**Kick-off: bench robot for sample preparation**

Food and pharmaceutical laboratories still homogenize, filter and transfer solid samples to the liquid chromatograph by hand. We want a robotic sample preparation system that does this unattended. Plan for 150 a year.

**The work**
- One load is 24 beakers (40 x 113 mm), two glass beakers (65 x 111 mm), 30 tubes (16 x 108 mm), 24 Luer needles and 24 Luer filters of 30 mm. Filled vessels add 3.7 kg. Operators load them away from the robot.
- Two tools reach the samples: a bought homogenizer (body 32 x 36 x 184 mm, 0.65 kg, its tool reaching 181 mm below) and a Luer pick-up. One must be able to wash while the other works.
- Carry 1.5 kg at the pick-up, and 0.7 kg at the homogenizer's tool besides its own weight. Seating or stripping a Luer part takes 30 N.
- Used needles and filters go untouched into a 2 L sharps bin.

**Connections**
- Two bottle-top dosers with 3 mm tube, a 1/16 inch capillary to the chromatograph, and lines at up to 2 bar.
- The homogenizer's control box: 230 V, RS-232.

**Limits**
- Bench depth 900 mm with plugs in; width 650 mm; height 900 mm; 35 kg without samples.
- 230 V, 115 W without the homogenizer. IEC 61010-1.
- One stop control halts everything, the homogenizer too. No tool may sink when power fails.
- Samples are aqueous, dilute acid or alcoholic. A 1.2 L spill must be caught, away from drives and electronics.

Our dealers install and repair on the customer's bench, so a failed motor or pump must come out with ordinary hex keys. We are a precision instrument workshop: tooling money covers only a few simple two-part tools, and two fitters build each station.

The designer's answer:

## Bringing 104 items under two tools

The vessels fill a disc of 480 mm: beakers in rings at 213, 165 and 115 mm radius, tubes, needles and filters in drop-in inserts. Either the tools cross the rack, or the rack turns.

| Layout | At the brief's limits | Verdict |
|---|---|---|
| Fixed tray, two gantry carriages | The same area is 425 mm square. Two 100 mm carriages parked outside it make 625 of 650 mm, with no place for washing, injection and waste | Loses |
| Turning rack, one tower with both tools | Fits, but neither tool can wash while the other works | Loses |
| Turning rack, two towers with swing arms | 573 mm wide; the stations stand beside the towers | Chosen |

The towers stand 15 degrees to each side of the rear centre line, with their swing axes 196 mm from the turntable's. A radial slide would need a tail running back through its tower; a swinging arm needs only a shaft in two bearings. The 150 mm transfer arm covers radii from 55 to 334 mm, the 118 mm homogenizer arm from 81 to 284 mm. Both swing clear of the rack to port, deflector or washing cup.

## Reaching a tube's floor

The Luer tip starts 402.5 mm above the bench. With a needle 2 mm off a tube's floor it stands at 224.8, so the lift needs 178 mm. The rack's magnet code tells the controller to stop at 182 mm, where the arm's underside passes 2.5 mm over the beakers. The lift itself has 235 mm, for use with the rack off.

A belt lift would need a brake. A Tr10 x 2 screw has a lead angle of 4 degrees and locks itself. Its price is about 30% efficiency and 25 mm/s.

## What each axis must push

A load at the pick-up acts up to 242 mm in front of the guide rods, while the carriage's bushes are 45 mm apart between centres. Friction therefore counts as much as weight. I take 0.15 for polymer on hardened steel.

| Axis | Needed | Given |
|---|---|---|
| Lift, carrying 1.5 kg | 22 + 15 N weight, 2 x 0.15 x 5.2 N m / 0.045 m = 35 N friction: 72 N | 2π x 0.09 N m x 0.3 / 0.002 m = 85 N |
| Lift, stripping | 22 + 30 N, and 21 N friction: 73 N | 85 N |
| Swing, 55 deg/s in 0.1 s | 1.85 kg x 0.15² x 9.6 = 0.4 N m | 0.031 x 61.6 x 0.75 = 1.4 N m |
| Turntable, 20 deg/s in 0.2 s | 7.7 kg x 0.2² x 1.75 = 0.5 N m | 0.25 x 32 x 0.9 = 7 N m |

The moving weights are estimates. The turntable's spur stages are 4:1 and 8:1. One motor step is 0.056 degrees, or 0.2 mm at the outer beakers. Backlash there is about 0.9 mm, so the controller comes to every place from one side.

## Pressing a Luer cone home

The adapter's 3 mm nose enters a 4.9 mm lead-in, which forgives 0.95 mm each way. Rack and carriage play take about 0.6.

Thirty newtons at 150 mm would bend a bare polypropylene arm. An aluminium reinforcement above it takes the upward push at up to 115 mm radius, and its tongue passes it into the swing head's base. When a part is stripped the pull is downward, and the arm has no such help; its sag should be about 2 mm, still to be tested.

The same push on an outer needle would tip the rack: 30 N x 146 mm = 4.4 N m, against 39 N x 70 mm = 2.7 N m for a rack with empty vessels on its 140 mm platter. A central knob screws it down. Two unequal pins let it go on one way only.

## Keeping liquid out of the works

A formed pan 496 mm across lies under the rack and holds over 1.5 L. The platter's skirt overlaps a raised collar on the base by 3 mm. An O-ring seals each tower's floor to the base. Inside it the floor's only opening is a bushed cable hole, so a leak runs out at the slots beside the tower's front.

## Lines over a moving head

A cable chain arches over each tower. Thirteen links of 33.3 mm make 432.9 mm; the arch of 81 mm radius takes 254.5, leaving 178. From a fixed pin at 528 mm the moving pin can go down to 350, and the lift needs 375. Slit rubber pads grip the lines where they enter the chain and below its fixed end.

## Materials and processes at 150 a year

| Pieces | Material | Process and what it asks |
|---|---|---|
| Base, swing covers | aluminium A356 | Sand cast: 1.5 and 1 degree draft, walls 5 and 3.2 mm, seats milled |
| Tower body and front | aluminium 6063-T6 | Extruded with screw ports; about 114 m of each a year |
| Tower cap | ABS | Moulded in a two-plate tool, no side cores; its two screw holes drilled afterwards |
| Foot and head plates, carriage, swing base, bridge | aluminium 6061-T6 | Milled, fitted bores in one set-up where they share a face |
| Spindle, swing shaft | stainless 303 | Turned, both bearing seats in one chucking |
| Platter bolt | stainless 303 | Turned from 10 mm hexagon bar, its socket broached through the thread's bore |
| Large gears; counter pinion and swing wheel | acetal; brass | Hobbed |
| Floor plate, rear panel | galvanised steel DX51D | Laser cut, panel bent once |
| Jaws; chain and back plates, bin holder | aluminium 6061-T6; 5052-H32 | Laser cut, bin holder bent once |
| Rack decks; drip pan | PVC | Routed; vacuum formed |
| Arms, bin block | PP | Milled; steel sleeves under the arms' clamping screws |
| Luer adapter and port | PPSU | Turned |
| Shield | PETG | Laser cut, bent hot |

Bought parts include motors, gearheads, lead screws, bearings, chains, pumps, fittings and the 24 V supply. Both towers and both swing heads use the same pieces, which keeps a dealer's spares few.

## One stop for everything

The stop switch, on its own lead, breaks the 24 V feed to motors, pumps and dosers. It also drops a relay that feeds the mains outlet for the homogenizer's control box. The supply, the inlet, the outlet and the casting each have their own earth stud.

## Building and repairing

Turntable first, then complete towers with their heads and chains, bolted on from below, then the floor plate, which is plugged while 150 mm away. Pan, stations and arms follow; rack, shield and bin go on last.

A tower's rear panel comes off with its pump and board. The lift motor then leaves through the 67 mm window, once the cap and belt are off. With the lift low, the chain has to be freed before the cap; on the right tower the shield has to come off first too. A swing motor comes out with the bridge that carries it, after the arm, the chain's bracket and the head's cover.

## Check against the brief

| Target | Verdict |
|---|---|
| Vessel set, loaded away from the robot; both tools reach it | Met: the rack lifts off; with its holder set 30 mm lower, the homogenizer's tip ends 14 mm over a beaker's floor |
| One tool washes while the other works | Met: the arms swing to opposite sides, and the washing cup stands 277 mm from the turntable's axis, outside the rack's 240 |
| 1.5 kg and 0.7 kg at the tools | To be tested: 72 and about 67 N of 85 N, if friction is 0.15 |
| 30 N seating and stripping | To be tested: 73 N of 85 N, and the arm's sag |
| Used parts to the bin untouched | To be tested: a slotted deflector strips them over its mouth |
| Dosers, capillary, control box | Met: 3 mm tubes, a 1/16 inch fitting, a 230 V outlet and an RS-232 socket |
| 2 bar | To be tested |
| Depth 900 mm | Met without the guard: 688 mm over the mains plug, about 770 with the cables' bends; the second doser, 250 mm behind the first, ends at 816 mm, and at about 850 with its cable |
| Width 650, height 900 mm | Met only without the guard and the hose pump: 573 with the bin's cap open; 776 over the homogenizer's cable. The washing cup's hose pump beside it makes 687 mm wide, a miss: it needs another place, unless the buyer leaves it out of the limit |
| 35 kg | To be tested: 29.7 kg estimated, 31.3 with the hose pump, both without the guard |
| 115 W | To be tested: the supply can give 108 W, which at about 90% efficiency would take 120 W. The main board therefore limits it to 4 A, so 96 / 0.9 = 107 W; whether the drives manage on that, and the supply's efficiency, are to be tested |
| IEC 61010-1 | Missed until the guard is on; the rest is to be tested |
| One stop; no sinking | Met: the switch cuts the drives' 24 V, and the relay both poles of the outlet; the screws lock at any friction above 0.07, against the 0.15 taken |
| 1.2 L spill | Met: over 1.5 L |
| Aqueous, acid and alcoholic samples | To be tested: the buyer has to name the acid, for the homogenizer's stainless steel, and the alcohol, for the port's FKM seal |
| Few two-part tools, two fitters | Not shown: two casting patterns, two extrusion dies, the cap's mould and the pan's form have to be priced, and the fitters' hours worked out |
| Repair with hex keys | Met, though the turntable motor comes out only with the whole table drive, after rack, platter and floor plate. A plain hexagon spacer as the platter's bolt would need a 10 mm spanner, so the bolt has a 4 mm hex socket below its thread for the knob; the counter pinion's stud is held by thread adhesive, as a locknut would need the same spanner |

Weak spots; where a change or test is named, they stay open until it is done:
- With a loaded rack only the controller keeps the lift from its full stroke; stop sleeves 53 mm longer have to end it at 182 mm, which gives up the longer stroke with the rack off. A stalled lift can push 150 N. A clear guard round rack, arms and towers, with its door switch in the stop's circuit, has to keep hands out; it must fit into 650 mm of width and the 5.3 kg left, or 3.7 if the hose pump counts.
- No axis has an encoder; steps are counted from light barriers. The lifts' drivers report a stall; any other lost step shows only there, so how often the controller checks has to be settled before release.
- The slots in the towers are 11.5 mm wide and stay open, with jaws moving in them; the guard has to cover them too.
- PPSU is not for ketones or chlorinated solvents. Alcohol can craze acrylic, and samples may be alcoholic, so the shield is PETG; it still has to be tried with them.
- The bin holder alone yields at an estimated 60 N. A 37 mm block on the bench, pressed onto the Luer port's leg, therefore carries the bin from below; nobody should lean on the holder itself.

## Hands can still reach the lifts

The guard and its door switch are missing from the model that follows, and hold up its release. Frame, door and fixings have to be worked out.

design.py (build123d, millimetres) builds the pieces and their assembly, and ends with product, the parts list, where each made piece names the folder of its shop programs. Part 1 of 6:

FILE: design.py
"""Two-tower sample preparation robot: turntable, two lifts, two swing heads, homogenizer and Luer pick-up, with its bench units."""

import math

from build123d import *


ADD, CUT = Mode.ADD, Mode.SUBTRACT
UP, DOWN, RIGHT, LEFT, BACK, FRONT = (0, 0, 1), (0, 0, -1), (1, 0, 0), (-1, 0, 0), (0, 1, 0), (0, -1, 0)
PITCH = {2: 0.4, 3: 0.5, 4: 0.7, 5: 0.8, 6: 1, 8: 1.25, 10: 1.5, 12: 1.75}  # ISO 261 coarse
CLEARANCE = {2: 2.4, 3: 3.4, 4: 4.5, 5: 5.5, 6: 6.6}  # ISO 273 medium
LEAD_IN, PRESS = 0.4, 0.02  # PRESS: how far the seat of a pressed pin or ring is under size
JOURNAL = 0.005  # how far a k5 journal is over its bearing's bore
WASHER_T, SEAL_T, SEAL_GAP = 0.8, 1, 0.8  # flat seals are squeezed by a fifth
BACKLASH = 0.05  # how much thinner each tooth is cut, in modules


def sin(angle):
    return math.sin(math.radians(angle))


def cos(angle):
    return math.cos(math.radians(angle))


def polar(radius, angle, centre=(0, 0)):
    return centre[0] + radius * cos(angle), centre[1] + radius * sin(angle)


def circle_of(radius, count, start=0, centre=(0, 0)):
    return [polar(radius, start + 360 * k / count, centre) for k in range(count)]


def grid(columns, rows, dx, dy, centre=(0, 0)):
    return [(centre[0] + (i - (columns - 1) / 2) * dx, centre[1] + (j - (rows - 1) / 2) * dy) for j in range(rows) for i in range(columns)]


def facing(way, points):
    """Places on a face, each with its z pointing out of the face."""
    return [Plane(origin=p, z_dir=way).location for p in points]


def above(z, points):
    return [Pos(*p, z) for p in points]


def below(z, points):
    return [Pos(*p, z) * Rot(180, 0, 0) for p in points]


# Base
FOOT_D, FOOT_H, FLOOR_T = 20, 5, 2
BASE_Z, DECK_Z, PAD_Z, DRUM_Z, COLLAR_Z = FOOT_H + FLOOR_T, 86, 88, 128, 135
DRUM_R, UPPER_DRUM_R, COLLAR_R, BASE_W = 130, 122, 60, 280
BASE_BACK, BASE_WALL, BASE_DRAFT, CAST_R, SPOT_FACE = 400, 5, 1.5, 2, 1.6
DRUM_LINES, DRUM_STEP = (13, 34, 55), 0.5  # the lines round the drum are steps that draw from the sand
PAD_X, PAD_Y = 132, (228, 384)
FLOOR_SCREWS, FLOOR_BOSS_R = grid(2, 3, 262, 172, (0, 202)), 5.5
FEET = [(-70, -70), (70, -70), (-108, 372), (108, 372)]
RAIL_R, RAIL_T, RAIL_H, RAIL_ARC, RAIL_SCREWS = 139, 5, 20, 320, (270, 20, 160)
RAIL_SCREW_Z, RAIL_SPACER_L = DECK_Z + RAIL_H / 2, 12
PAN_R, PAN_T, PAN_Z, PAN_RIM_Z, PAN_BAND_Z, PAN_FLOOR_R, PAN_HOLE_R = 248, 2.5, 88, 133, 115, 222, 128

# Electrics in the base
PANEL_W, PANEL_H, PANEL_T, PANEL_Y, PANEL_FOOT, PANEL_BEND_R = 200, 55, 1.5, 398, 22, 1.5
PANEL_SCREWS, PANEL_PLAY = [(-85, 384), (0, 384), (85, 384)], 0.5
MAINS_Z, INLET_X, INLET_CUT, OUTLET_X, OUTLET_CUT = 38, -66, (47, 28), -18, (32.5, 25)  # IEC 60320 C14 inlet and sheet F outlet
SOCKET_Z, SOCKET_D, LOWER_SOCKET_Z, STOP_X, STOP_D, SERIAL_X = 49, 13, 25, 16, 16, 80
SOCKET_X = {"controller": 14, "doser 1": 36, "doser 2": 58, "doser 3": 80}
SUPPLY_AT, SUPPLY_SIZE, SUPPLY_SCREWS = (-72, 262), (97, 129, 30), [(0, -35), (0, 35)]
RELAY_AT, RELAY_SIZE, RELAY_SCREWS = (-72, 172), (50, 33, 27), grid(2, 1, 60, 0)
EARTH_STUDS = {"inlet": (-60, 350, 180), "supply": (-94, 358, 270), "outlet": (-44, 350, 0), "base": (-112, 358, 270)}  # one stud and nut for each conductor: x, y, turn of its terminal
BASE_EARTH_AT, TERMINAL_T, TERMINAL_MOUTH = (-14, 158), 0.8, (14, 0, 3)  # in the casting, under tower 2
LEAD_CLIP_AT, LEAD_CLIP_ROOM, SERVICE_DROP = (30, 145), (13, 4), 150  # the leads are plugged with the floor plate this far from the casting
MAIN_AT, MAIN_SIZE, MAIN_Z, BOARD_T = (55, 255), (134, 200), 15, 1.6
MAIN_HOLES = grid(2, 3, 124, 95)
MAIN_PLUGS = {"supply": (-58, 46), "stop": (-58, 72), "controller": (-42, 90), "doser 1": (-18, 90), "doser 2": (6, 90), "doser 3": (30, 90),
              "tower 1": (36, 62), "tower 2": (-14, 62), "table motor": (-16, -90), "index": (-42, -90), "code": (22, -90), "relay": (-58, -74), "serial": (50, -82)}
CODE_R, CODE_ANGLE, CODE_PITCH, CODE = 94, 235, 8.5, "101001"
CODE_COVER, CODE_POCKET, CODE_BOARD = (80, 28, 16), (64, 21, 14), (62, 19)  # the Hall switches lie 6 mm under the magnets, in 33 mT
CODE_COVER_SCREWS, CODE_BOARD_SCREWS, CODE_CABLE_AT, CODE_CABLE_D = grid(2, 1, 72, 0), grid(2, 1, 54, 0), (0, -4), 10

# Turntable drive: two spur stages, 32:1
TABLE_MODULE, TABLE_TEETH, COUNTER_PINION_TEETH, COUNTER_TEETH, MOTOR_PINION_TEETH, TABLE_FACE = 1, 160, 20, 72, 18, 8
TABLE_SPREAD, COUNTER_SPREAD = 0.25, 0.15  # the centres stand this much wide, for 0.28 and 0.2 of backlash: the acetal wheels may grow by 50 K
COUNTER_AT = (0, TABLE_MODULE * (TABLE_TEETH + COUNTER_PINION_TEETH) / 2 + TABLE_SPREAD)
TABLE_MOTOR_ANGLE = -37
TABLE_MOTOR_AT = polar(TABLE_MODULE * (COUNTER_TEETH + MOTOR_PINION_TEETH) / 2 + COUNTER_SPREAD, TABLE_MOTOR_ANGLE, COUNTER_AT)
TABLE_WHEEL_Z, COUNTER_HUB_Z, COUNTER_WHEEL_Z, GEAR_PLATE_Z, GEAR_PLATE_T = 35, 44, 52, 62, 8
COUNTER_STUD_L, COUNTER_PILOT = 30, 3  # the stud's ground shoulder stands in a bored seat of the gear plate
COUNTER_Z = GEAR_PLATE_Z + COUNTER_PILOT - COUNTER_STUD_L
COUNTER_SEAT_D, COUNTER_STUD_D, COUNTER_HUB_D, COUNTER_SCREW_Z = 16, 8, 34, COUNTER_HUB_Z + 4
FLAT_DEPTH, FLAT_W = 1, 6  # the flat under a set screw
HOUSING_Z, HOUSING_D, HOUSING_FLANGE_D, HOUSING_FLANGE_Z, HOUSING_PILOT_D, HOUSING_BORE = 68, 64, 84, (113, 121), 52, 36
HOUSING_SCREWS, GEAR_PLATE_SCREWS, WHEEL_SCREWS = circle_of(36, 4, 45), circle_of(26.5, 4, 45), circle_of(17.5, 4, 45)
WHEEL_DOWEL_AT = (17.5, 0)
TABLE_BEARING, TABLE_BEARING_Z = (20, 42, 12), (68, 113)  # 6004
SPACER_L, INNER_SPACER = TABLE_BEARING_Z[1] - TABLE_BEARING_Z[0] - TABLE_BEARING[2], (25, 21)
SPINDLE_FLANGE_D, SPINDLE_FLANGE_Z, SPINDLE_END_D, SPINDLE_TOP = 44, (43, 49), 15, 142.5
KEY, KEY_Z, KEY_DEPTH, KEYWAY_R = (5, 12), 134, 3, SPINDLE_END_D / 2 + 2.3  # DIN 6885 key 5 x 5 x 12
PLATTER_D, PLATTER_Z, PLATTER_HUB_Z, PLATTER_PILOT_D, PLATTER_SCREW_Z = 140, 138, 125, 36, 143
PLATTER_BOLT_H, PLATTER_BOLT_THREAD = 17, 8.5  # its hexagon, and the depth of the knob's thread in it
RACK_PINS, RACK_PIN_D, RACK_PIN_PLAY, RACK_SLOT_L = circle_of(54, 2), (8, 6), 0.05, 8  # unequal pins in a hole and a radial slot: the rack goes on one way only
INDEX_R = 40
NEMA17_W, NEMA17_SCREWS, NEMA17_PILOT_D = 42.3, grid(2, 2, 31, 31), 22  # NEMA 17 face
FORK_SCREWS, FORK_EAR_T = grid(1, 2, 0, 19), 3

# Rack
RACK_D, RACK_T, RACK_Z, POST_D, POST_H, RACK_EYE_D, RACK_TURN = 480, 6, 146, 16, 64, 120, -16
UPPER_Z = RACK_Z + RACK_T + POST_H
RACK_TOP = UPPER_Z + RACK_T
POSTS = [(65, -208), (165, -130), (214, 8), (195, 100), (95, 195), (0, 148), (-188, 0), (-64, -190)]
BEAKER_RINGS = ((213, 117, 14, 10), (165, 120.5, 17, 8), (115, 108, 24, 6))  # radius, first angle, step, count
BEAKERS = [polar(r, first + k * step) for r, first, step, count in BEAKER_RINGS for k in range(count)]
GLASSES = [polar(200, 79), polar(200, 101)]
BEAKER, GLASS, TUBE, FILTER_D = (40, 113), (65, 111), (16, 108), 30
KNOB_FOOT, KNOB_NECK_D, KNOB_HEAD, KNOB_RECESS, KNOB_THREAD = (70, 12), 30, (54, 56), (14, 11), 18  # the knob clamps the rack to the platter
INSERT_LIP, INSERT_T, INSERT_PLAY = 3, 9, 0.15
TUBE_INSERT_AT, TUBE_INSERT, TUBE_WINDOW = (0, -155), (101, 153), (95, 146)
TUBES, TUBE_LEGS, TRAY_Z, TRAY_T, TRAY_SEAT = grid(5, 6, 18, 24), grid(2, 2, 54, 96), 153, 8, 4
INSERT_LEG_D, TUBE_LEG_H = 8, RACK_TOP + INSERT_LIP - INSERT_T - TRAY_Z - TRAY_T
NEEDLE_INSERT_AT, NEEDLE_INSERT, NEEDLE_WINDOW, NEEDLES = (100, -164), (72, 54), (64, 46), grid(6, 4, 9, 9)
NEEDLE_SEAT_D, NEEDLE_L, HUB_D, HUB_H = 5.3, 66, 7.8, 4  # HUB_D: over the lugs of a Luer socket
FILTER_INSERTS, FILTER_INSERT, FILTER_WINDOW, FILTERS = [(135, -58, 0), (118, 90, 90)], (144, 104), (134, 94), grid(4, 3, 35, 33)

# Towers: x across, y from the swing axis away from the rack
SWING_AXIS_R, TOWER_ANGLE = 196, {1: -15, 2: 15}
FOOT_PLATE_T, HEAD_PLATE_T, TOWER_TOP = 20, 10, 487
TOWER_Z = PAD_Z + FOOT_PLATE_T
TOWER_H = TOWER_TOP - TOWER_Z
FRONT_X, FRONT_Y, FRONT_WALL, BODY_X, BODY_Y, BODY_WALL = 43, (54, 68.5), 2.5, 47, (80, 176), 3
FRONT_PORTS, BODY_PORTS, PORT_R = grid(2, 1, 72, 0, (0, 60.5)), grid(2, 2, 80, 82, (0, 128)), 4.5
RING_DOWEL, RING_DOWELS, RING_SEAT = (6, 4.3, 6), BODY_PORTS[:2], 3  # round two screws, they line up foot plate, body and head plate
RING_PLAY = 0.04  # the ring dowels are pressed into the plates and slide into the body
RIB_Y, RIB_W, RIB_T = 124, 12, 6
PLUG_HOLES = grid(2, 2, 25, 19, (0, 290))
BIN_SCREW_Z, WASH_SCREW_Z, SHIELD_SCREW_Z = (180, 235), (247, 283), (412, 464)
FLANK_HOLE_Z, REAR_HOLE_Y = (283, 319, 355), 152  # two rows of threads for accessories
CAP_H, CAP_WALL, CAP_PLAY, CAP_DRAFT, CAP_BACK = 52, 2.5, 0.4, 1, BODY_Y[1] - 0.5
SKIRT_H, SKIRT_Y, SKIRT_SLANT = 11, (88, 168), (14, 2)  # the cap's flanks reach down over the body
TOWER_BOLTS, TOWER_DOWELS, TOWER_CABLE_AT, CABLE_HOLE_D = [(-16, 68), (16, 68), (-32, 140), (32, 140)], [(0, 66), (0, 130)], (14, 156), 25  # the cable's 22 mm plug passes the hole
TOWER_BOLT_THREAD, TOWER_DOWEL_SEAT = 12.5, 7  # blind, so that the tower's floor is closed
TOWER_DOWEL_D, TOWER_SLOT_L = 5, 7  # the pad takes the front dowel in a hole and the rear one in a slot that points at it
FOOT_SEAL, FOOT_SEAL_CORD, FOOT_SEAL_GROOVE = [(25, 59, 8), (40.5, 142, 20), (30, 172, 8)], 2, (2.8, 1.5)  # an O-ring runs round every hole of the pad
PUMP_AT, PUMP_SCREWS, PUMP_PORTS = (-16, 190), [(0, -34), (0, 34)], [(0, -16), (0, 16)]
TOWER_BOARD, TOWER_BOARD_Z, TOWER_BOARD_SCREWS, TOWER_BOARD_GAP = (66, 50), 350, grid(2, 1, 58, 0), 10
TOWER_PLUGS = {"main": (0, -17), "lift motor": (14, 18), "home": (14, 8), "pump": (-14, -3), "swing": (-14, 18), "outlet": (-14, 8)}
BACK_PANEL_W, BACK_PANEL_Z, BACK_PANEL_T, BACK_PANEL_SCREWS = 76, (128, 432), 3, grid(2, 2, 52, 290, (0, 280))
BACK_WINDOW_W, BACK_WINDOW_Z, BACK_WINDOW_R, BACK_PANEL_Y = 67, (142, 418), 6, BODY_Y[1] + BACK_PANEL_T
TOWER_SOCKETS = {"swing": (-14, 408), "outlet": (16, 408)}
CLAMP_Z = 466  # the lines' clamp lies between the two rows of the chain plate's screws
CHAIN_PLATE_SCREWS, CHAIN_PLATE_T = grid(2, 2, 44, 20, (0, CLAMP_Z)), 3

# Lifts: Tr10 x 2 screw, belt 1:1
STROKE, LIFT_DOWN = 235, {1: 42, 2: 0}
SCREW_AT, SCREW_LEAD, LIFT_MOTOR_AT, RODS, ROD_D, ROD_SEAT = (0, 94), 2, (0, 139), [(-22, 94), (22, 94)], 10, 7
LIFT_BEARING, RETAINERS = (6, 19, 6), grid(1, 2, 0, 25, SCREW_AT)  # 626, on journals that lie inside the screw's 7.5 core
SCREW_D, SCREW_COLLAR, BEARING_FLOAT = 10, (10, 2), 1  # a collar gives each inner ring a whole shoulder; the lower outer ring slides in its seat
LIFT_BEARING_Z = (TOWER_Z - BEARING_FLOAT - LIFT_BEARING[2], TOWER_TOP + HEAD_PLATE_T - LIFT_BEARING[2])
CARRIAGE_H, CARRIAGE_Z, CARRIAGE_X, CARRIAGE_BACK, WING_Y = 60, -43, 33, 109, (69.5, 78.5)
BUSH, BUFFER_H, STOP_TUBE, NUT_SEAT_D, NUT_SCREWS, HOME_AT, FLAG_Z = (12, 15), 5, (14, 11), 14, [(0, 84), (0, 104)], (28, 122), 54
PULLEY_Z, PULLEY_D, PULLEY_SCREW_Z = 502, 12.2, 3.5
MOTOR_POCKET_H, BELT_TAKE_UP = 6, (-3.5, 1.5)  # the motor slides forward to take the belt over the flanges, and back to tension it with 20 N

# Swing heads: z from the underside of the black base
HEAD_Z, HEAD_R, HEAD_X, HEAD_BACK, HEAD_FLARE, HEAD_T = 465, 39, 44, 47, 12, 16
COVER_H, COVER_WALL, COVER_DRAFT = 80, 3.2, 1
COVER_SCREWS, COVER_BOSS_R = [(0, -32), (0, 40)], 3.5
GROMMET_AT, GROMMET_D, SENSOR_SOCKET_AT = (-8, 28), 11, (10, -2)
REBATE_R, REBATE_H, REBATE_FLARE, TONGUE_PLAY = 36.5, 4, 25, 0.5  # the reinforcement's tongue bears up into this rebate
JAW_T, JAW_HEAD_SCREWS, JAW_CARRIAGE_SCREWS = 5, [(27, 8), (40, 8)], [(73.5, -33), (73.5, 7)]
BACK_PLATE_T, BACK_PLATE_SCREWS = 4, [(-22, 8), (22, 8)]
SWING_MODULE, SWING_TEETH, SWING_PINION_TEETH, SWING_WHEEL_Z, SWING_FACE = 0.5, 88, 20, 18, 6
SWING_MOTOR_ANGLE = 50
SWING_MOTOR_AT = polar(SWING_MODULE * (SWING_TEETH + SWING_PINION_TEETH) / 2, SWING_MOTOR_ANGLE)
PANCAKE, GEARHEAD, GEARHEAD_PILOT_D, GEARHEAD_SHAFT = (36, 20), (32, 30), 16, (6, 22)  # a flat round motor on two planetary stages fits under the cover
GEARHEAD_SCREWS, SWING_PINION_HUB_D = circle_of(13, 4, SWING_MOTOR_ANGLE + 45), 12
BRIDGE_Z, BRIDGE_T, BRIDGE_SCREWS, SWING_FLAG_R = 32, 8, [(-14, -25), (29, -6), (-25, 28)], 18
BRIDGE_DOWELS, BRIDGE_DOWEL, BRIDGE_DOWEL_Z = [(-21, -17), (27.5, 4)], (4, 30), 9
HEAD_BOARD_AT, HEAD_BOARD, HEAD_BOARD_SCREWS, HEAD_BOARD_GAP = (-17, 24), (32, 22), grid(2, 1, 23, 0, (0, -6)), 10
HEAD_PLUGS = {"tower": (6, 5), "motor": (-8, 5), "barrier": (-3.4, -5), "sensor": (4.1, -5)}
LOWER_BEARING, LOWER_BEARING_Z, UPPER_BEARING, UPPER_BEARING_Z = (12, 28, 8), 6, (8, 19, 6), 34  # 6001 and 698
DISC_SPRING, DISC_SPRING_H, SPRING_ROOM = (16, 8.2, 0.4), 0.9, 1.3  # a pair of DIN 2093 C 16 springs preloads the bearings with 130 N
DISC_D, DISC_Z, DISC_PINS, DISC_SCREWS, DISC_PILOT_D = 32, (-0.5, 4.5), circle_of(11.5, 2), circle_of(11.5, 4, 45), 8
LIMIT_R, LIMIT_ARC, LIMIT_SLOT_W = 23, 139, 6  # the limit screws meet the slot's ends 0.6 degrees past each end of the range

# Arms: x toward the tool; swing angles count from the line to the rack's centre
SWING_HAND, SWING_NOW, SWING_RANGE, ARM_R = {1: 1, 2: -1}, {1: 100, 2: 40}, {1: (10, 149), 2: (8, 128)}, {1: 150, 2: 118}
ARM_T, ARM_ROOT_R, ARM_SCREW_GRIP = 15, 34, 8
ARM_SLEEVE_D, ARM_SLEEVE_FLANGE = 4, (8, 0.8)  # the screws clamp steel sleeves, not the plastic
ARM_Z = DISC_Z[0] - ARM_T
TRANSFER_BAR = [(0, -28), (62, -44, 60), (98, -40, 40), (154, -7), (146, 6), (80, -25, 30), (0, 24)]  # as wide as shield and jaw leave room for
TRANSFER_TIP_R, MIXER_ARM_W, MIXER_TIP_R = 9, 22, 23
BRACE_R, BRACE_T, BRACE_LUG, BRACE_ARC = 115, 14, 8, (-96, 9)
LUER_D, LUER_MOUTH, LUER_TAPER, LUER_L, LUER_BORE, LUER_LEAD_IN = 4, 4.3, 0.06, 9, 2.5, 0.3  # ISO 80369-7 Luer cone and socket
ADAPTER_L, ADAPTER_NECK_D, ADAPTER_THREAD, ADAPTER_RELIEF_D = 47, 11, (2, 8), 4.6
ADAPTER_D, ADAPTER_NOSE = 13, (3, 1)  # the body enters a sample tube's 14.4 bore
# The nose finds a hub within 0.95 each way. Rack, insert and hub have 0.25 of play and the carriage 0.35; the gears' 0.9 is taken up by coming to every place from one side.
ARM_BUSH_D, ARM_BUSH_FLANGE_D, PLASTIC_PRESS = 9, 12, 0.05  # adapter and nipple screw into one steel bush
FERRULE, FERRULE_CONE, FERRULE_BITE = (4.9, 6), 3, 0.1  # a flangeless fitting: its nipple presses the ferrule onto the port's flat floor and into the tube
FITTING_DEPTH, FITTING_THREAD, FITTING_GAP, FITTING_L = 12, 9, 1.5, 29  # flat-bottomed M6 ports; the nipple's shoulder stays clear of their mouth
STAND_X, STAND_D, STAND_PLAY, STAND_H = 82, 10, 0.06, 198
STAND_FOOT, STAND_FLOOR, STAND_SLEEVE, STAND_WASHER = (22, 14), 2, 10, (16, 6.4, 1.6)  # the screw clamps the foot's steel sleeve, not the plastic
STAND_DOWEL, STAND_DOWEL_AT, STAND_SET_Z, STAND_FLAT = (3, 8), (-8, 0), 8, 0.5  # a dowel clocks the foot, and flats clock rod and slider
HOLDER_Z, HOLDER_H, HOLDER_R, SLIDER_H, SLIDER_L = 90, 38, 27, 52, 26  # the holder can be set 42 lower; 30 lower, the tool ends 14 over a beaker's floor
THUMB_Z, HOLDER_TRAVEL = SLIDER_H - 14, 42
TUBE_CLIP_AT, TUBE_CLIP, TUBE_CLIP_PITCH = (77, 10), (16, 6, 10), 7  # on the holder's flank; it keeps two rinse tubes away from the shield
SLIDER_SCREWS = grid(2, 1, 18, 0, (STAND_X, 0))
HOLDER_BORE, HOLDER_SCREW = 23, (8, 10)  # the drive stands on a ledge round this bore, and a padded screw steadies it
MIXER_BODY, MIXER_Z, MIXER_TIP_Z = (32, 36), (95, 279), -86
MIXER_CABLE_R = 24  # the cable arches out of the drive, and sags enough for the innermost swing with the lift at the top
NOZZLE_R, NOZZLE_TILT, NOZZLE_ANGLES, TIP_ANGLE = 15.5, 9, (85, 205, 325), 25

# Chains
LINK_PITCH, LINK_COUNT, LINK_W, LINK_H, LINK_BEND = 33.3, 13, 60, 28, (-15, 40)
BRACKET_OFFSET, BRACKET_SCREWS, CHAIN_FRONT_Z, CHAIN_REAR_Z = 15, grid(2, 2, 36, 18, (0, -29)), 145, 528  # the fixed end lies behind the tower's cap
CHAIN_FRONT_Y, CHAIN_REAR_Y = HEAD_BACK - BRACKET_OFFSET, BODY_Y[1] + CHAIN_PLATE_T + BRACKET_OFFSET
SPOOL_LINK, MIXER_LINK, TUBE_LINK = 4, 9, LINK_COUNT - 1  # from the fixed end: the links that hold the spool, the homogenizer's cable and the tubes
LINK_ROOM, BRACKET_PLATE_T, BRACKET_STRIP = 22, 3, (9, 2)
BRACKET_GRIP = BRACKET_PLATE_T + BRACKET_STRIP[1]
# The solvent line is standard FEP dosing tube, 3 x 2, as the doser's port and the dosing tip take it
# Slit rubber pads grip every line where it enters a chain and under the rear bracket
LANES = {"mixer": (-18, 6), "swing": (-9, 5), "solvent": (-1, 3), "tube 1": (6, 3), "tube 2": (12, 3), "tube 3": (18, 3)}  # x and diameter
PAD, PAD_SLIT, PAD_GRIP, PAD_LINKS = (49, 24, 10), 0.5, 0.9, [(1, TUBE_LINK), (2, TUBE_LINK), (2, MIXER_LINK)]  # the holes are this share of their lines; tower and link
PAD_HOLES = [(x, round(PAD_GRIP * d, 1)) for x, d in LANES.values()]
CLAMP_BAR_T, CLAMP_LIP, CLAMP_SCREWS = 5, (2, 4), grid(2, 1, 54, 0)

# Stations beside the towers
SHIELD_R, SHIELD_T, SHIELD_Z, SHIELD_GAP, SHIELD_ARC, SHIELD_FLANK_X, SHIELD_NOTCH = 168, 3, (283, 543), 4, (60, -84), -3.5, 110
SHIELD_END, SHIELD_CHAMFER, NOTCH_CHAMFER = 14, 6, 12
WASH_SWING, WASH_BLOCK, WASH_Z, WASH_BORE, WASH_CUP_D, WASH_CUP_Z, WASH_CUP_FLOOR, WASH_SEAT = 122, 62, (248, 290), 42, 50, 150, 10, 5
WASH_AT = polar(ARM_R[2], -90 - WASH_SWING)
WASH_SCREWS, WASH_INLET_Z, BRACKET_T = [(-17, 272), (17, 272)], 261, 3
PORT_AT, PORT_D, PORT_TOP, PORT_BOSS_H, LEG_D = polar(ARM_R[1], SWING_NOW[1] - 90), 38, 241, 8, 20
PORT_THREAD, PORT_RELIEF_D, PORT_PILOT = (-18, -5.8), 9.4, (14, 2.8)  # M12
PORT_POCKET, PORT_LEAD_IN = (4.8, 8), 1.5  # the filter's cone is loose in the pocket and seals on its tip, so it always leaves with the arm
BIN_AT, BIN_Z, BIN_MOUTH_AT, BIN_HOLE_D = (136, 121), 207, (-22, -9), 129
BIN_MOUTH_D, FORK_W, FORK_ANGLE, FORK_PRONG, BIN_CATCH_AT, BIN_LIFT = 76, 7, 80, 26, 20, 3.5  # the bin is lifted over two screw heads and drawn out of its fork to the rear
FORK_TIP_R = 3  # the prongs' round ends lead the bin in
BIN_GUIDE = (4, 16)  # two pins hang from the deflector beside the bin's mouth and keep it from turning
BIN_GUIDES = [polar((BIN_MOUTH_D + BIN_GUIDE[0]) / 2 + 0.4, a, (BIN_AT[0] + BIN_MOUTH_AT[0], BIN_AT[1] + BIN_MOUTH_AT[1])) for a in (FORK_ANGLE + 90, 235)]
BIN_CATCHES = [polar(BIN_CATCH_AT, FORK_ANGLE, polar((BIN_HOLE_D + FORK_W) / 2, FORK_ANGLE + a, BIN_AT)) for a in (90, -90)]
SIDE_PLATE_T, SIDE_PLATE_Y, SIDE_PLATE_Z, SIDE_PLATE_SCREW_Y, BIN_TAB_Z = 10, (94, 154), (165, 250), (104, 144), 188
BIN_HOLDER_T, BIN_TAB_L, GUSSET_Y = 4, 30, 52  # flange and gusset run forward to here and tie the port's ear to the side plate
STRIP_SWING, STRIP_SLOT = 140, 6.4
DISTRIBUTOR, DISTRIBUTOR_Z, DISTRIBUTOR_SCREWS, DISTRIBUTOR_OUTLETS = (64, 18, 32), 280, grid(2, 1, 40, 0, (0, 6)), (-14, 0, 14)
GALLERY_Z, OUTLET_BORE = 15, 2.2

# Bench units, each from the middle of its front or from its axis
CONTROL_AT, CONTROL_SIZE, CONTROL_STEP = (-504, -130), (232, 188, 95), 1.5  # the bezel stands proud of the case
CONTROL_INLET_AT, CONTROL_DATA_AT, CONTROL_SEAM_Y = (-70, 45), (-20, 45), 25
STOP_BOX_AT, STOP_BOX = (-470, 105), (64, 48)  # on its 2 m lead it stands wherever the operator works
HOSE_PUMP_AT, HOSE_PUMP_SIZE, HOSE_ROTOR_AT = (-315, -128), (94, 230, 203), (-4, 76)
BOTTLES, BOTTLE_D, BOTTLE_H, DOSER_Z, DOSER_D, DOSER_STROKE, DOSER_BORES = [(-503, 250), (-423, 500)], 136, 262, (243, 267, 278, 353, 456), 65, 50, (35.7, 16)
IC_AT, IC_TURN, IC_W, IC_D, IC_Z, IC_DOOR_W, IC_BOW, IC_BAY = (506, -52), -7, 365, 380, (10, 31, 598, 640), 286, 14, 62
IC_SEAM_Z, IC_HANDLE_Z, IC_SOCKETS = (173, 308), (106, 221, 376), [(-9, 425), (15, 425), (3, 407), *grid(2, 2, 84, 26, (-19, 257))]


# ---------------------------------------------------------------- features


def corners(points, closed=True):
    """Each corner (x, y) or (x, y, radius) as the start, middle and end of its blend."""
    out = []
    for k, p in enumerate(points):
        here = Vector(p[0], p[1])
        if len(p) < 3 or not p[2] or not closed and k in (0, len(points) - 1):
            out.append((here, None, here))
            continue
        a, b = ((Vector(*points[j][:2]) - here).normalized() for j in (k - 1, (k + 1) % len(points)))
        half = a.get_angle(b) / 2
        reach = p[2] * cos(half) / sin(half)
        out.append((here + a * reach, here + (a + b).normalized() * (p[2] / sin(half) - p[2]), here + b * reach))
    return out


def outline(points):
    """The face inside a polygon whose corners may carry a radius."""
    blends, edges = corners(points), []
    for (start, middle, end), following in zip(blends, blends[1:] + blends[:1]):
        if middle is not None:
            edges.append(Edge.make_three_point_arc(start, middle, end))
        if (following[0] - end).length > 1e-6:
            edges.append(Edge.make_line(end, following[0]))
    face = Face(Wire(edges))
    return face if face.normal_at().Z > 0 else -face


def rectangle(x, y, r=0):
    return [(x[0], y[0], r), (x[1], y[0], r), (x[1], y[1], r), (x[0], y[1], r)]


def span(size, middle=0):
    return middle - size / 2, middle + size / 2


def both_sides(half):
    """A polygon that is symmetric about x = 0, from its right half."""
    return [*half, *((-p[0], *p[1:]) for p in reversed(half) if p[0])]


def prism(points, z, plane=Plane.XY, mode=ADD, taper=0):
    extrude(plane.offset(z[0]) * outline(points), amount=z[1] - z[0], dir=plane.z_dir, taper=taper, mode=mode)


def block(x, y, z, r=0, mode=ADD):
    prism(rectangle(sorted(x), sorted(y), r), sorted(z), mode=mode)


def turned(points, mode=ADD, at=Pos()):
    """Revolves a half section of (radius, z) corners about z."""
    revolve(at * (Plane.XZ * outline(points)), Axis(at.position, at.z_axis.direction), mode=mode)


def rounds(places, d, z, mode=ADD):
    with Locations(*(p * Pos(0, 0, min(z)) for p in places)):
        Cylinder(d / 2, abs(z[1] - z[0]), align=(Align.CENTER, Align.CENTER, Align.MIN), mode=mode)


def disc(d, z, at=(0, 0), mode=ADD):
    rounds([Pos(*at)], d, z, mode)


def hollow(outside, room):
    add(outside)
    add(room, mode=CUT)


def lug(room, at, r, z, draft):
    """Takes a screw lug out of a casting's room; it runs along +y into the wall, where it is blended."""
    extrude(at * Pos(0, 0, z[0]) * outline([(-r, -r, r - 0.5), (r, -r, r - 0.5), (r, 3 * r), (-r, 3 * r)]), amount=z[1] - z[0], dir=UP, taper=-draft, mode=CUT)
    upright = [(e, Plane(at).to_local_coords(e.center())) for e in room.edges() if e.bounding_box().size.Z > (z[1] - z[0]) / 2]
    fillet([e for e, p in upright if 0 < p.Y < r and abs(p.X) < 1.5 * r], CAST_R)


def drilled(places, d, depth, start=0):
    rounds(places, d, (-depth, start), CUT)


def pointed(places, d, depth):
    """A blind hole that ends in the drill's point."""
    for place in places:
        turned([(0, 0), (d / 2, 0), (d / 2, -depth), (0, -depth - 0.3 * d)], CUT, place)


def sunk(places, top, bottom):
    with Locations(*places):
        Cone(bottom / 2, top / 2, (top - bottom) / 2, align=(Align.CENTER, Align.CENTER, Align.MAX), mode=CUT)


def tapped(places, m, depth):
    """A blind thread, with the core drilled three pitches deeper."""
    drilled(places, m, depth)
    drilled(places, core(m), depth + 3 * PITCH[m])


def fitting_port(places):
    """An M6 port with a flat floor for a ferrule."""
    drilled(places, 6, FITTING_THREAD)
    drilled(places, core(6), FITTING_DEPTH)


def core(m):
    return round(m - PITCH[m] + 0.001, 1)


def seat(places, d, depth):
    """A fitted bore with its lead-in."""
    drilled(places, d, depth)
    sunk(places, d + 2 * LEAD_IN, d)


def blind_seat(places, d, depth):
    """A reamed seat; the drilled hole runs on under the reamer's lead."""
    seat(places, d, depth)
    drilled(places, round(d - 0.2, 1), depth + 0.8)


def countersunk(places, m, depth):
    """For ISO 10642 heads."""
    drilled(places, CLEARANCE[m], depth)
    sunk(places, 2.24 * m, CLEARANCE[m])


def counterbored(places, m, depth, head_depth, head_d=None):
    drilled(places, CLEARANCE[m], depth)
    drilled(places, head_d or 2 * m, head_depth)


def flat_for_screw(d, z):
    """On the -x side of a shaft."""
    block((-d, FLAT_DEPTH - d / 2), span(d), span(FLAT_W, z), mode=CUT)


def teeth(module, count, z):
    """Involute teeth of 20 degrees, one of them on +x."""
    pitch = module * count / 2
    base, root, tip = pitch * cos(20), pitch - 1.25 * module, pitch + module

    def flank(r):
        pressure = math.acos(min(base / r, 1))
        return math.degrees((math.pi / 2 - BACKLASH) / count + math.tan(math.radians(20)) - math.radians(20) - math.tan(pressure) + pressure)

    low, edges = max(base, root + 0.3 * module), []
    foot = flank(low) + math.degrees(0.2 * module / root)
    for k in range(count):
        a = 360 * k / count
        rise, fall = ([polar(r, a + way * flank(r)) for r in (low, (low + tip) / 2, tip)] for way in (-1, 1))
        edges += [Edge.make_line(polar(root, a - foot), rise[0]), Edge.make_three_point_arc(*rise), Edge.make_line(rise[2], fall[2]), Edge.make_three_point_arc(*fall[::-1]),
                  Edge.make_line(fall[0], polar(root, a + foot)), Edge.make_line(polar(root, a + foot), polar(root, a + 360 / count - foot))]
    extrude(Pos(0, 0, z[0]) * Face(Wire(edges)), amount=z[1] - z[0], dir=UP)


def in_mesh(angle, count, toward, other_count):
    """The turn of a gear that lies in the direction toward from a gear turned by angle."""
    return toward + 180 + 180 / other_count - (angle - toward) * count / other_count


# ---------------------------------------------------------------- frames

TOWER = {s: Rot(0, 0, a) * Pos(0, SWING_AXIS_R, 0) for s, a in TOWER_ANGLE.items()}
HEAD = {s: TOWER[s] * Pos(0, 0, HEAD_Z - LIFT_DOWN[s]) for s in TOWER}
ARM_ANGLE = {s: SWING_HAND[s] * SWING_NOW[s] - 90 for s in TOWER}
DISC_ON_ARM = {s: 270 - SWING_HAND[s] * SWING_RANGE[s][1] for s in TOWER}  # the flag stands in its light barrier at the outermost position
LIMIT_SPREAD = {s: (LIMIT_ARC - high + low) / 2 for s, (low, high) in SWING_RANGE.items()}  # a second limit screw shortens the swing
LIMIT_SCREWS = {s: [polar(LIMIT_R, 180 - SWING_HAND[s] * sum(SWING_RANGE[s]) / 2 + a) for a in sorted({-LIMIT_SPREAD[s], LIMIT_SPREAD[s]})] for s in TOWER}  # they face the tower at half swing
ARM = {s: HEAD[s] * Rot(0, 0, ARM_ANGLE[s]) for s in TOWER}
DISC = {s: ARM[s] * Rot(0, 0, DISC_ON_ARM[s]) for s in TOWER}
RACK = Rot(0, 0, RACK_TURN)
BASE_EARTH = TOWER[2] * below(DECK_Z - BASE_WALL + SPOT_FACE, [BASE_EARTH_AT])[0]
CODE_READER = Rot(0, 0, CODE_ANGLE - 90) * Pos(0, CODE_R, DRUM_Z)
RAIL_PLACES = [Rot(0, 0, a) * Pos(RAIL_R, 0, RAIL_SCREW_Z) * Rot(0, 90, 0) for a in RAIL_SCREWS]
NOZZLE_PLACES = [Pos(ARM_R[2], 0, DISC_Z[0]) * Rot(0, 0, a) * Pos(NOZZLE_R, 0, 0) * Rot(0, NOZZLE_TILT, 0) for a in (*NOZZLE_ANGLES, TIP_ANGLE)]


def on_back(y, points, centre=(0, 0)):
    return facing(BACK, [(centre[0] + x, y, centre[1] + z) for x, z in points])


def on_front(y, points, centre=(0, 0)):
    return facing(FRONT, [(centre[0] + x, y, centre[1] + z) for x, z in points])


def on_side(x, points):
    """On the right side if x is positive, else on the left."""
    return facing(RIGHT if x > 0 else LEFT, [(x, y, z) for y, z in points])


def moved(points, by):
    return [(x + by[0], y + by[1]) for x, y in points]


def chain_pins(side):
    """The pins of a chain as (y, z), from the tower's back over its top down to the swing head."""
    radius, end = (CHAIN_REAR_Y - CHAIN_FRONT_Y) / 2, HEAD_Z - LIFT_DOWN[side] + CHAIN_FRONT_Z

    def along(s, rise):
        turn = min(max((s - rise) / radius, 0), math.pi)
        return CHAIN_REAR_Y - radius + radius * math.cos(turn), CHAIN_REAR_Z + min(s, rise) + radius * math.sin(turn) - max(s - rise - math.pi * radius, 0)

    def halve(low, high, too_small):
        for _ in range(40):
            middle = (low + high) / 2
            low, high = (middle, high) if too_small(middle) else (low, middle)
        return low

    def laid(rise):
        s, pins = 0, [along(0, rise)]
        for _ in range(LINK_COUNT):
            s = halve(s, s + 2 * LINK_PITCH, lambda t: math.dist(along(t, rise), pins[-1]) < LINK_PITCH)
            pins.append(along(s, rise))
        return pins

    return laid(halve(0, LINK_COUNT * LINK_PITCH, lambda rise: laid(rise)[-1][1] < end))


PINS = {s: chain_pins(s) for s in TOWER}
LINK_ANGLES = {s: [math.degrees(math.atan2(b[1] - a[1], b[0] - a[0])) % 360 for a, b in zip(PINS[s], PINS[s][1:])] for s in TOWER}
LINKS = {s: [TOWER[s] * Pos(0, *pin) * Rot(a, 0, 0) for pin, a in zip(PINS[s], LINK_ANGLES[s])] for s in TOWER}


# ---------------------------------------------------------------- base


def base_casting(stock=0):
    """The housing's outside and the room in it, with stock on its rim, its tower pad and the seat of the spindle housing."""
    slope = math.tan(math.radians(BASE_DRAFT))
    foot, ceiling, top_ceiling = BASE_Z - stock, DECK_Z - BASE_WALL, DRUM_Z - BASE_WALL

    def drum(z, steps=0):
        return DRUM_R - (z - BASE_Z) * slope - steps * DRUM_STEP

    def upper(z):
        return UPPER_DRUM_R - (z - RAIL_SCREW_Z + 3) * slope

    def rear_box(inset, top, radius):
        inset -= stock * slope
        with BuildPart(mode=Mode.PRIVATE) as box:
            prism(rectangle(span(BASE_W - 2 * inset), (inset, BASE_BACK - inset), radius + 4 + stock * slope), (foot, top), taper=BASE_DRAFT)
            fillet(box.faces().sort_by(Axis.Z)[-1].edges(), radius)
        return box.part

    with BuildPart() as room:
        inside = BASE_WALL + len(DRUM_LINES) * DRUM_STEP / 2
        seat_z, seat_r = HOUSING_FLANGE_Z[1] - stock, HOUSING_FLANGE_D / 2 + 3
        turned([(0, foot), (drum(foot) - inside, foot), (drum(ceiling) - inside, ceiling - 1, 2), (upper(ceiling) - BASE_WALL, ceiling + 2, 4), (upper(top_ceiling) - BASE_WALL, top_ceiling, 3),
                (seat_r + 6, top_ceiling), (seat_r, HOUSING_FLANGE_Z[1]), *([(seat_r - 3 * stock / 2, seat_z)] if stock else []), (0, seat_z)])
        add(rear_box(BASE_WALL, ceiling, 3))
        for x, y in FLOOR_SCREWS:
            lug(room, Pos(x, y) * Rot(0, 0, math.copysign(90, -x)), FLOOR_BOSS_R - stock * slope, (foot, DECK_Z), BASE_DRAFT)
    with BuildPart() as outside:
        lines = [p for k, z in enumerate(DRUM_LINES) for p in ((drum(z, k), z), (drum(z, k + 1), z + DRUM_STEP))]
        turned([(0, foot), (drum(foot), foot), *lines, (drum(DECK_Z, len(DRUM_LINES)), DECK_Z - 1, 2), (upper(DECK_Z), DECK_Z + 1, 2), (upper(DRUM_Z), DRUM_Z, 5), (COLLAR_R + 1, DRUM_Z, 2),
                (COLLAR_R, COLLAR_Z, 2), (COLLAR_R - 5, COLLAR_Z, 2), (COLLAR_R - 6, DRUM_Z, 2), (0, DRUM_Z)])
        add(rear_box(0, DECK_Z, 4))
        prism(rectangle(span(2 * PAD_X), PAD_Y, 8), (DECK_Z - 1, PAD_Z + stock), taper=15)
        fillet([e for e in outside.edges().filter_by_position(Axis.Z, DECK_Z - 0.01, DECK_Z + 0.01) if abs(e.center().X) < PAD_X and PAD_Y[0] < e.center().Y < PAD_Y[1]], CAST_R)
    return outside.part, room.part


def panel_opening(reach):
    """In plan, that far to each side of the rear panel's face; outside it the opening's edges are chamfered."""
    x = PANEL_W / 2 + PANEL_PLAY
    return both_sides([(x, PANEL_Y - reach), (x, PANEL_Y), (x + reach, PANEL_Y + reach)])


def dowel_slot():
    x, y = TOWER_DOWELS[1]
    return rectangle(span(TOWER_DOWEL_D, x), span(TOWER_SLOT_L, y), TOWER_DOWEL_D / 2)


def make_base():
    with BuildPart() as part:
        hollow(*base_casting())
        tapped(below(BASE_Z, FLOOR_SCREWS), 4, 10)
        prism(panel_opening(10), (BASE_Z, BASE_Z + PANEL_H + PANEL_PLAY), mode=CUT)
        seat(below(HOUSING_FLANGE_Z[1], [(0, 0)]), HOUSING_PILOT_D, 10)
        counterbored(above(DRUM_Z, HOUSING_SCREWS), 5, 10, SPOT_FACE)
        drilled([CODE_READER * p for p in above(0, CODE_COVER_SCREWS)], 3, 8)
        drilled([CODE_READER * Pos(*CODE_CABLE_AT)], CODE_CABLE_D, 8)
        drilled([p * Pos(0, 0, UPPER_DRUM_R - RAIL_R + 1) for p in RAIL_PLACES], 4, 9)
        for tower in TOWER.values():
            counterbored([tower * p for p in below(DECK_Z - BASE_WALL, TOWER_BOLTS)], 6, 10, SPOT_FACE)
            drilled([tower * Pos(*TOWER_DOWELS[0], PAD_Z)], TOWER_DOWEL_D, 10)
            prism(dowel_slot(), (PAD_Z - 10, PAD_Z), Plane(tower), CUT)
            drilled([tower * Pos(*TOWER_CABLE_AT, PAD_Z)], CABLE_HOLE_D, 10)
        drilled([BASE_EARTH], 12, 0, SPOT_FACE)
        drilled([BASE_EARTH], 4, 10)
    return part.part


def make_floor_plate():
    with BuildPart() as part:
        disc(2 * DRUM_R - 2, (0, FLOOR_T))
        block(span(BASE_W - 2), (1, BASE_BACK - 1), (0, FLOOR_T), 7)
        drilled(above(FLOOR_T, FLOOR_SCREWS), CLEARANCE[4], FLOOR_T)
        drilled(above(FLOOR_T, moved(SUPPLY_SCREWS, SUPPLY_AT)), CLEARANCE[3], FLOOR_T)
        drilled(above(FLOOR_T, moved(MAIN_HOLES, MAIN_AT) + PANEL_SCREWS + moved(RELAY_SCREWS, RELAY_AT)), 4.2, FLOOR_T)
        drilled(above(FLOOR_T, [stud[:2] for stud in EARTH_STUDS.values()]), 4, FLOOR_T)
        for x, y in grid(9, 2, 20, 50, (0, 105)):  # air slots
            block(span(4, x), span(36, y), (0, FLOOR_T), 2, CUT)
    return part.part


def angle_section(a, b, t, r):
    """A bent angle with its outer corner at the origin and its legs along +x and +y."""
    return [(0, 0, r + t), (a, 0), (a, t), (t, t, r), (t, b), (0, b)]

def make_rear_panel():
    with BuildPart() as part:
        prism([(PANEL_Y - y, *rest) for y, *rest in angle_section(PANEL_FOOT, PANEL_H, PANEL_T, PANEL_BEND_R)], span(PANEL_W), Plane.YZ)
        drilled(above(PANEL_T, PANEL_SCREWS), CLEARANCE[3], PANEL_T)
        drilled(on_back(PANEL_Y, [*((x, SOCKET_Z) for x in SOCKET_X.values()), (SERIAL_X, LOWER_SOCKET_Z)], (0, -BASE_Z)), SOCKET_D, PANEL_T)
        drilled(on_back(PANEL_Y, [(STOP_X, LOWER_SOCKET_Z - BASE_Z)]), STOP_D, PANEL_T)
        for x, (w, h) in ((INLET_X, INLET_CUT), (OUTLET_X, OUTLET_CUT)):
            block(span(w, x), (PANEL_Y - PANEL_T, PANEL_Y), span(h, MAINS_Z - BASE_Z), mode=CUT)
    return part.part


def make_rail():
    with BuildPart() as part:
        section = Plane.XZ * outline(rectangle((RAIL_R - RAIL_T, RAIL_R), (DECK_Z, DECK_Z + RAIL_H)))
        revolve(Rot(0, 0, 270 - RAIL_ARC / 2) * section, Axis.Z, RAIL_ARC)
        countersunk(RAIL_PLACES, 4, RAIL_T + 1)
    return part.part


def sleeve(outside, inside, length):
    with BuildPart() as part:
        disc(outside, (0, length))
        disc(inside, (0, length), mode=CUT)
    return part.part


def make_rail_spacer():
    return sleeve(6, 4.2, RAIL_SPACER_L)


def pan_line(inset):
    """The pan's underside from its hole to its rim, or a line that far inside it."""
    line = [(PAN_HOLE_R, DECK_Z + RAIL_H, 0), (RAIL_R + 3, DECK_Z + RAIL_H, 3), (RAIL_R + 7, PAN_Z, 7), (PAN_FLOOR_R, PAN_Z, 12), (PAN_R - 1.2, PAN_BAND_Z, 12), (PAN_R, PAN_RIM_Z, 0)]
    ways = [(Vector(*b[:2]) - Vector(*a[:2])).normalized() for a, b in zip(line, line[1:])]
    out = []
    for (r, z, radius), a, b in zip(line, ways[:1] + ways, ways + ways[-1:]):
        shift = (a + b).rotate(Axis.Z, 90) * inset / (1 + a.dot(b))
        out.append((r + shift.X, z + shift.Y, radius and radius - math.copysign(inset, a.cross(b).Z)))
    return [*out[:-1], (out[-1][0], PAN_RIM_Z, 0)]


def make_drip_pan():
    with BuildPart() as part:
        turned(pan_line(0) + pan_line(PAN_T)[::-1])
    return part.part


def board(size, holes, hole_d):
    with BuildPart() as part:
        block(span(size[0]), span(size[1]), (0, BOARD_T))
        drilled(above(BOARD_T, holes), hole_d, BOARD_T)
    return part.part


def make_main_board():
    return board(MAIN_SIZE, MAIN_HOLES, 3.2)


def make_tower_board():
    return board(TOWER_BOARD, TOWER_BOARD_SCREWS, 3.2)


def make_head_board():
    return board(HEAD_BOARD, HEAD_BOARD_SCREWS, 3.2)


def make_code_board():
    return board(CODE_BOARD, CODE_BOARD_SCREWS, 3.2)


def make_code_cover():
    with BuildPart() as part:
        block(span(CODE_COVER[0]), span(CODE_COVER[1]), (0, CODE_COVER[2]), 5)
        block(span(CODE_POCKET[0]), span(CODE_POCKET[1]), (0, CODE_POCKET[2]), 2.5, CUT)
        countersunk(above(CODE_COVER[2], CODE_COVER_SCREWS + CODE_BOARD_SCREWS), 3, CODE_COVER[2])
    return part.part


# ---------------------------------------------------------------- turntable


def steps(rows, bore=0):
    """A half section from rows of (diameter, from z, to z), with a lead-in on each outer corner."""
    points = [(bore / 2, rows[0][1])]
    for k, (d, low, high) in enumerate(rows):
        r = d / 2
        points += [(r - LEAD_IN, low), (r, low + LEAD_IN)] if k == 0 or rows[k - 1][0] < d - 2 * LEAD_IN else [(r, low)]
        points += [(r, high - LEAD_IN), (r - LEAD_IN, high)] if k == len(rows) - 1 or rows[k + 1][0] < d - 2 * LEAD_IN else [(r, high)]
    return [*points, (bore / 2, rows[-1][2])]


def make_spindle_housing():
    with BuildPart() as part:
        turned(steps([(HOUSING_D - 0.05, HOUSING_Z, HOUSING_FLANGE_Z[0]), (HOUSING_FLANGE_D, *HOUSING_FLANGE_Z), (HOUSING_PILOT_D - 0.05, HOUSING_FLANGE_Z[1], DRUM_Z)], HOUSING_BORE))
        seat(below(HOUSING_Z, [(0, 0)]), TABLE_BEARING[1], PLATTER_HUB_Z - HOUSING_Z)
        drilled(above(HOUSING_FLANGE_Z[1], HOUSING_SCREWS), 5, HOUSING_FLANGE_Z[1] - HOUSING_FLANGE_Z[0])
        tapped(below(HOUSING_Z, GEAR_PLATE_SCREWS), 4, 10)
    return part.part


def make_bearing_spacer():
    with BuildPart() as part:
        turned(steps([(TABLE_BEARING[1] - 0.2, 0, SPACER_L)], HOUSING_BORE))
    return part.part


def make_inner_spacer():
    """Takes the platter bolt's pull from inner ring to inner ring, past the balls."""
    with BuildPart() as part:
        turned(steps([(INNER_SPACER[0] - 0.2, 0, SPACER_L)], INNER_SPACER[1]))
    return part.part


def make_spindle():
    with BuildPart() as part:
        turned(steps([(19.95, TABLE_WHEEL_Z + 1, SPINDLE_FLANGE_Z[0]), (SPINDLE_FLANGE_D, *SPINDLE_FLANGE_Z), (26, SPINDLE_FLANGE_Z[1], TABLE_BEARING_Z[0]),
                      (TABLE_BEARING[0] + JOURNAL, TABLE_BEARING_Z[0], PLATTER_HUB_Z - 0.5), (SPINDLE_END_D - 0.03, PLATTER_HUB_Z - 0.5, SPINDLE_TOP)]))
        tapped(above(SPINDLE_TOP, [(0, 0)]), 6, 14)
        drilled(below(SPINDLE_FLANGE_Z[0], WHEEL_SCREWS), 4, SPINDLE_FLANGE_Z[1] - SPINDLE_FLANGE_Z[0])
        drilled(below(SPINDLE_FLANGE_Z[0], [WHEEL_DOWEL_AT]), 4 - PRESS, SPINDLE_FLANGE_Z[1] - SPINDLE_FLANGE_Z[0])
        prism(rectangle(span(KEY[0] - PRESS), span(KEY[1], KEY_Z), (KEY[0] - PRESS) / 2), (SPINDLE_END_D / 2 - KEY_DEPTH, SPINDLE_END_D), Plane.YZ, CUT)
    return part.part


def make_platter():
    with BuildPart() as part:
        disc(PLATTER_D, (COLLAR_Z - 3, RACK_Z))
        disc(PLATTER_D - 10, (COLLAR_Z - 3, PLATTER_Z), mode=CUT)
        disc(26, (PLATTER_HUB_Z, PLATTER_Z))
        disc(PLATTER_PILOT_D - 0.2, (RACK_Z, RACK_Z + RACK_T - 0.5))
        seat(below(PLATTER_HUB_Z, [(0, 0)]), SPINDLE_END_D, PLATTER_SCREW_Z - PLATTER_HUB_Z)
        disc(24, (PLATTER_SCREW_Z, RACK_Z + RACK_T), mode=CUT)
        block((0, KEYWAY_R), span(KEY[0]), (PLATTER_HUB_Z, PLATTER_SCREW_Z), mode=CUT)
        for place, d in zip(above(RACK_Z, RACK_PINS), RACK_PIN_D):
            drilled([place], d - PRESS, RACK_Z - PLATTER_Z)
    return part.part


def make_platter_bolt():
    """A 4 mm key reaches its socket through the bore of the knob's thread."""
    with BuildPart() as part:
        hexagon(10, (0, PLATTER_BOLT_H))
        turned([(0, -12), (2.4, -12), (3, -11.4), (3, 0), (0, 0)])
        tapped(above(PLATTER_BOLT_H, [(0, 0)]), 6, PLATTER_BOLT_THREAD)
        hexagon(4, (2.5, PLATTER_BOLT_H), CUT)
    return part.part


def make_gear_plate():
    with BuildPart() as part:
        block((-54, 62), (-38, 104), (0, GEAR_PLATE_T), 12)
        seat(above(GEAR_PLATE_T, [(0, 0)]), HOUSING_D, GEAR_PLATE_Z + GEAR_PLATE_T - HOUSING_Z)
        disc(HOUSING_BORE, (0, GEAR_PLATE_T), mode=CUT)
        drilled(below(0, GEAR_PLATE_SCREWS), CLEARANCE[4], GEAR_PLATE_T)
        disc(NEMA17_PILOT_D + 0.1, (0, GEAR_PLATE_T), TABLE_MOTOR_AT, CUT)
        counterbored(below(0, moved(NEMA17_SCREWS, TABLE_MOTOR_AT)), 3, GEAR_PLATE_T, 3.5)
        drilled(below(0, [COUNTER_AT]), 6, GEAR_PLATE_T)
        seat(below(0, [COUNTER_AT]), COUNTER_STUD_D, COUNTER_PILOT)
        drilled(below(0, moved(FORK_SCREWS, (-INDEX_R, 0))), 3, GEAR_PLATE_T)
    return part.part


def make_table_wheel():
    with BuildPart() as part:
        teeth(TABLE_MODULE, TABLE_TEETH, (0, TABLE_FACE))
        seat(above(TABLE_FACE, [(0, 0)]), 20, TABLE_FACE)
        drilled(above(TABLE_FACE, WHEEL_SCREWS), CLEARANCE[4], TABLE_FACE)
        drilled(above(TABLE_FACE, [WHEEL_DOWEL_AT]), 4, TABLE_FACE)
        drilled(above(TABLE_FACE, [(INDEX_R, 0)]), 2.95, TABLE_FACE)
    return part.part


def make_counter_pinion():
    with BuildPart() as part:
        teeth(TABLE_MODULE, COUNTER_PINION_TEETH, (COUNTER_Z, COUNTER_HUB_Z))
        turned(steps([(COUNTER_SEAT_D - 0.04, COUNTER_HUB_Z - 1, GEAR_PLATE_Z - 0.2)]))
        seat(above(GEAR_PLATE_Z - 0.2, [(0, 0)]), COUNTER_STUD_D, GEAR_PLATE_Z - COUNTER_Z)
        flat_for_screw(COUNTER_SEAT_D, COUNTER_SCREW_Z)
    return part.part


def hub_gear(module, count, face, hub_d, hub_z, bore, screw, screw_z):
    with BuildPart() as part:
        teeth(module, count, face)
        disc(hub_d, hub_z)
        seat(above(max(*face, *hub_z), [(0, 0)]), bore, max(*face, *hub_z) - min(*face, *hub_z))
        drilled(on_side(-hub_d / 2, [(0, screw_z)]), screw, hub_d / 2)
    return part.part


def make_counter_wheel():
    return hub_gear(TABLE_MODULE, COUNTER_TEETH, (COUNTER_WHEEL_Z, COUNTER_WHEEL_Z + TABLE_FACE), COUNTER_HUB_D, (COUNTER_HUB_Z, COUNTER_WHEEL_Z), COUNTER_SEAT_D, 4, COUNTER_SCREW_Z)


# ---------------------------------------------------------------- rack


def make_lower_deck():
    with BuildPart() as part:
        disc(RACK_D, (0, RACK_T))
        seat(below(0, [(0, 0)]), PLATTER_PILOT_D, RACK_T)
        hole, slot = (d + RACK_PIN_PLAY for d in RACK_PIN_D)
        seat(below(0, RACK_PINS[:1]), hole, RACK_T)
        block(span(RACK_SLOT_L, RACK_PINS[1][0]), span(slot), (0, RACK_T), slot / 2, CUT)
        countersunk(below(0, POSTS), 5, RACK_T)
        drilled(below(0, grid(len(CODE), 1, CODE_PITCH, 0, (0, -CODE_R))), 6.1, 3)
    return part.part


def make_upper_deck():
    with BuildPart() as part:
        disc(RACK_D, (0, RACK_T))
        disc(RACK_EYE_D, (0, RACK_T), mode=CUT)
        drilled(above(RACK_T, BEAKERS), BEAKER[0] + 1, RACK_T)
        drilled(above(RACK_T, GLASSES), GLASS[0] + 1, RACK_T)
        countersunk(above(RACK_T, POSTS), 5, RACK_T)
        windows = [(TUBE_INSERT_AT, TUBE_WINDOW), (NEEDLE_INSERT_AT, NEEDLE_WINDOW), *(((x, y), FILTER_WINDOW[::-1] if turn else FILTER_WINDOW) for x, y, turn in FILTER_INSERTS)]
        for (x, y), (w, h) in windows:
            block(span(w, x), span(h, y), (0, RACK_T), 6, CUT)
    return part.part


def pillar(d, length, m, depth):
    with BuildPart() as part:
        turned(steps([(d, 0, length)]))
        tapped(above(length, [(0, 0)]) + below(0, [(0, 0)]), m, depth)
    return part.part


def make_rack_post():
    return pillar(POST_D, POST_H, 5, 12)


def make_insert_leg():
    return pillar(INSERT_LEG_D, TUBE_LEG_H, 4, 14)


def make_rack_knob():
    with BuildPart() as part:
        foot, neck, head, top = KNOB_FOOT[0] / 2, KNOB_NECK_D / 2, KNOB_HEAD[0] / 2, KNOB_HEAD[1]
        turned([(0, 0), (foot, 0), (foot, KNOB_FOOT[1], 4), (neck, 26, 7), (neck, top - 16, 5), (head, top - 10, 4), (head, top, 5), (0, top)])
        drilled(below(0, [(0, 0)]), *KNOB_RECESS)
        tapped(below(KNOB_RECESS[1], [(0, 0)]), 6, KNOB_THREAD)
    return part.part
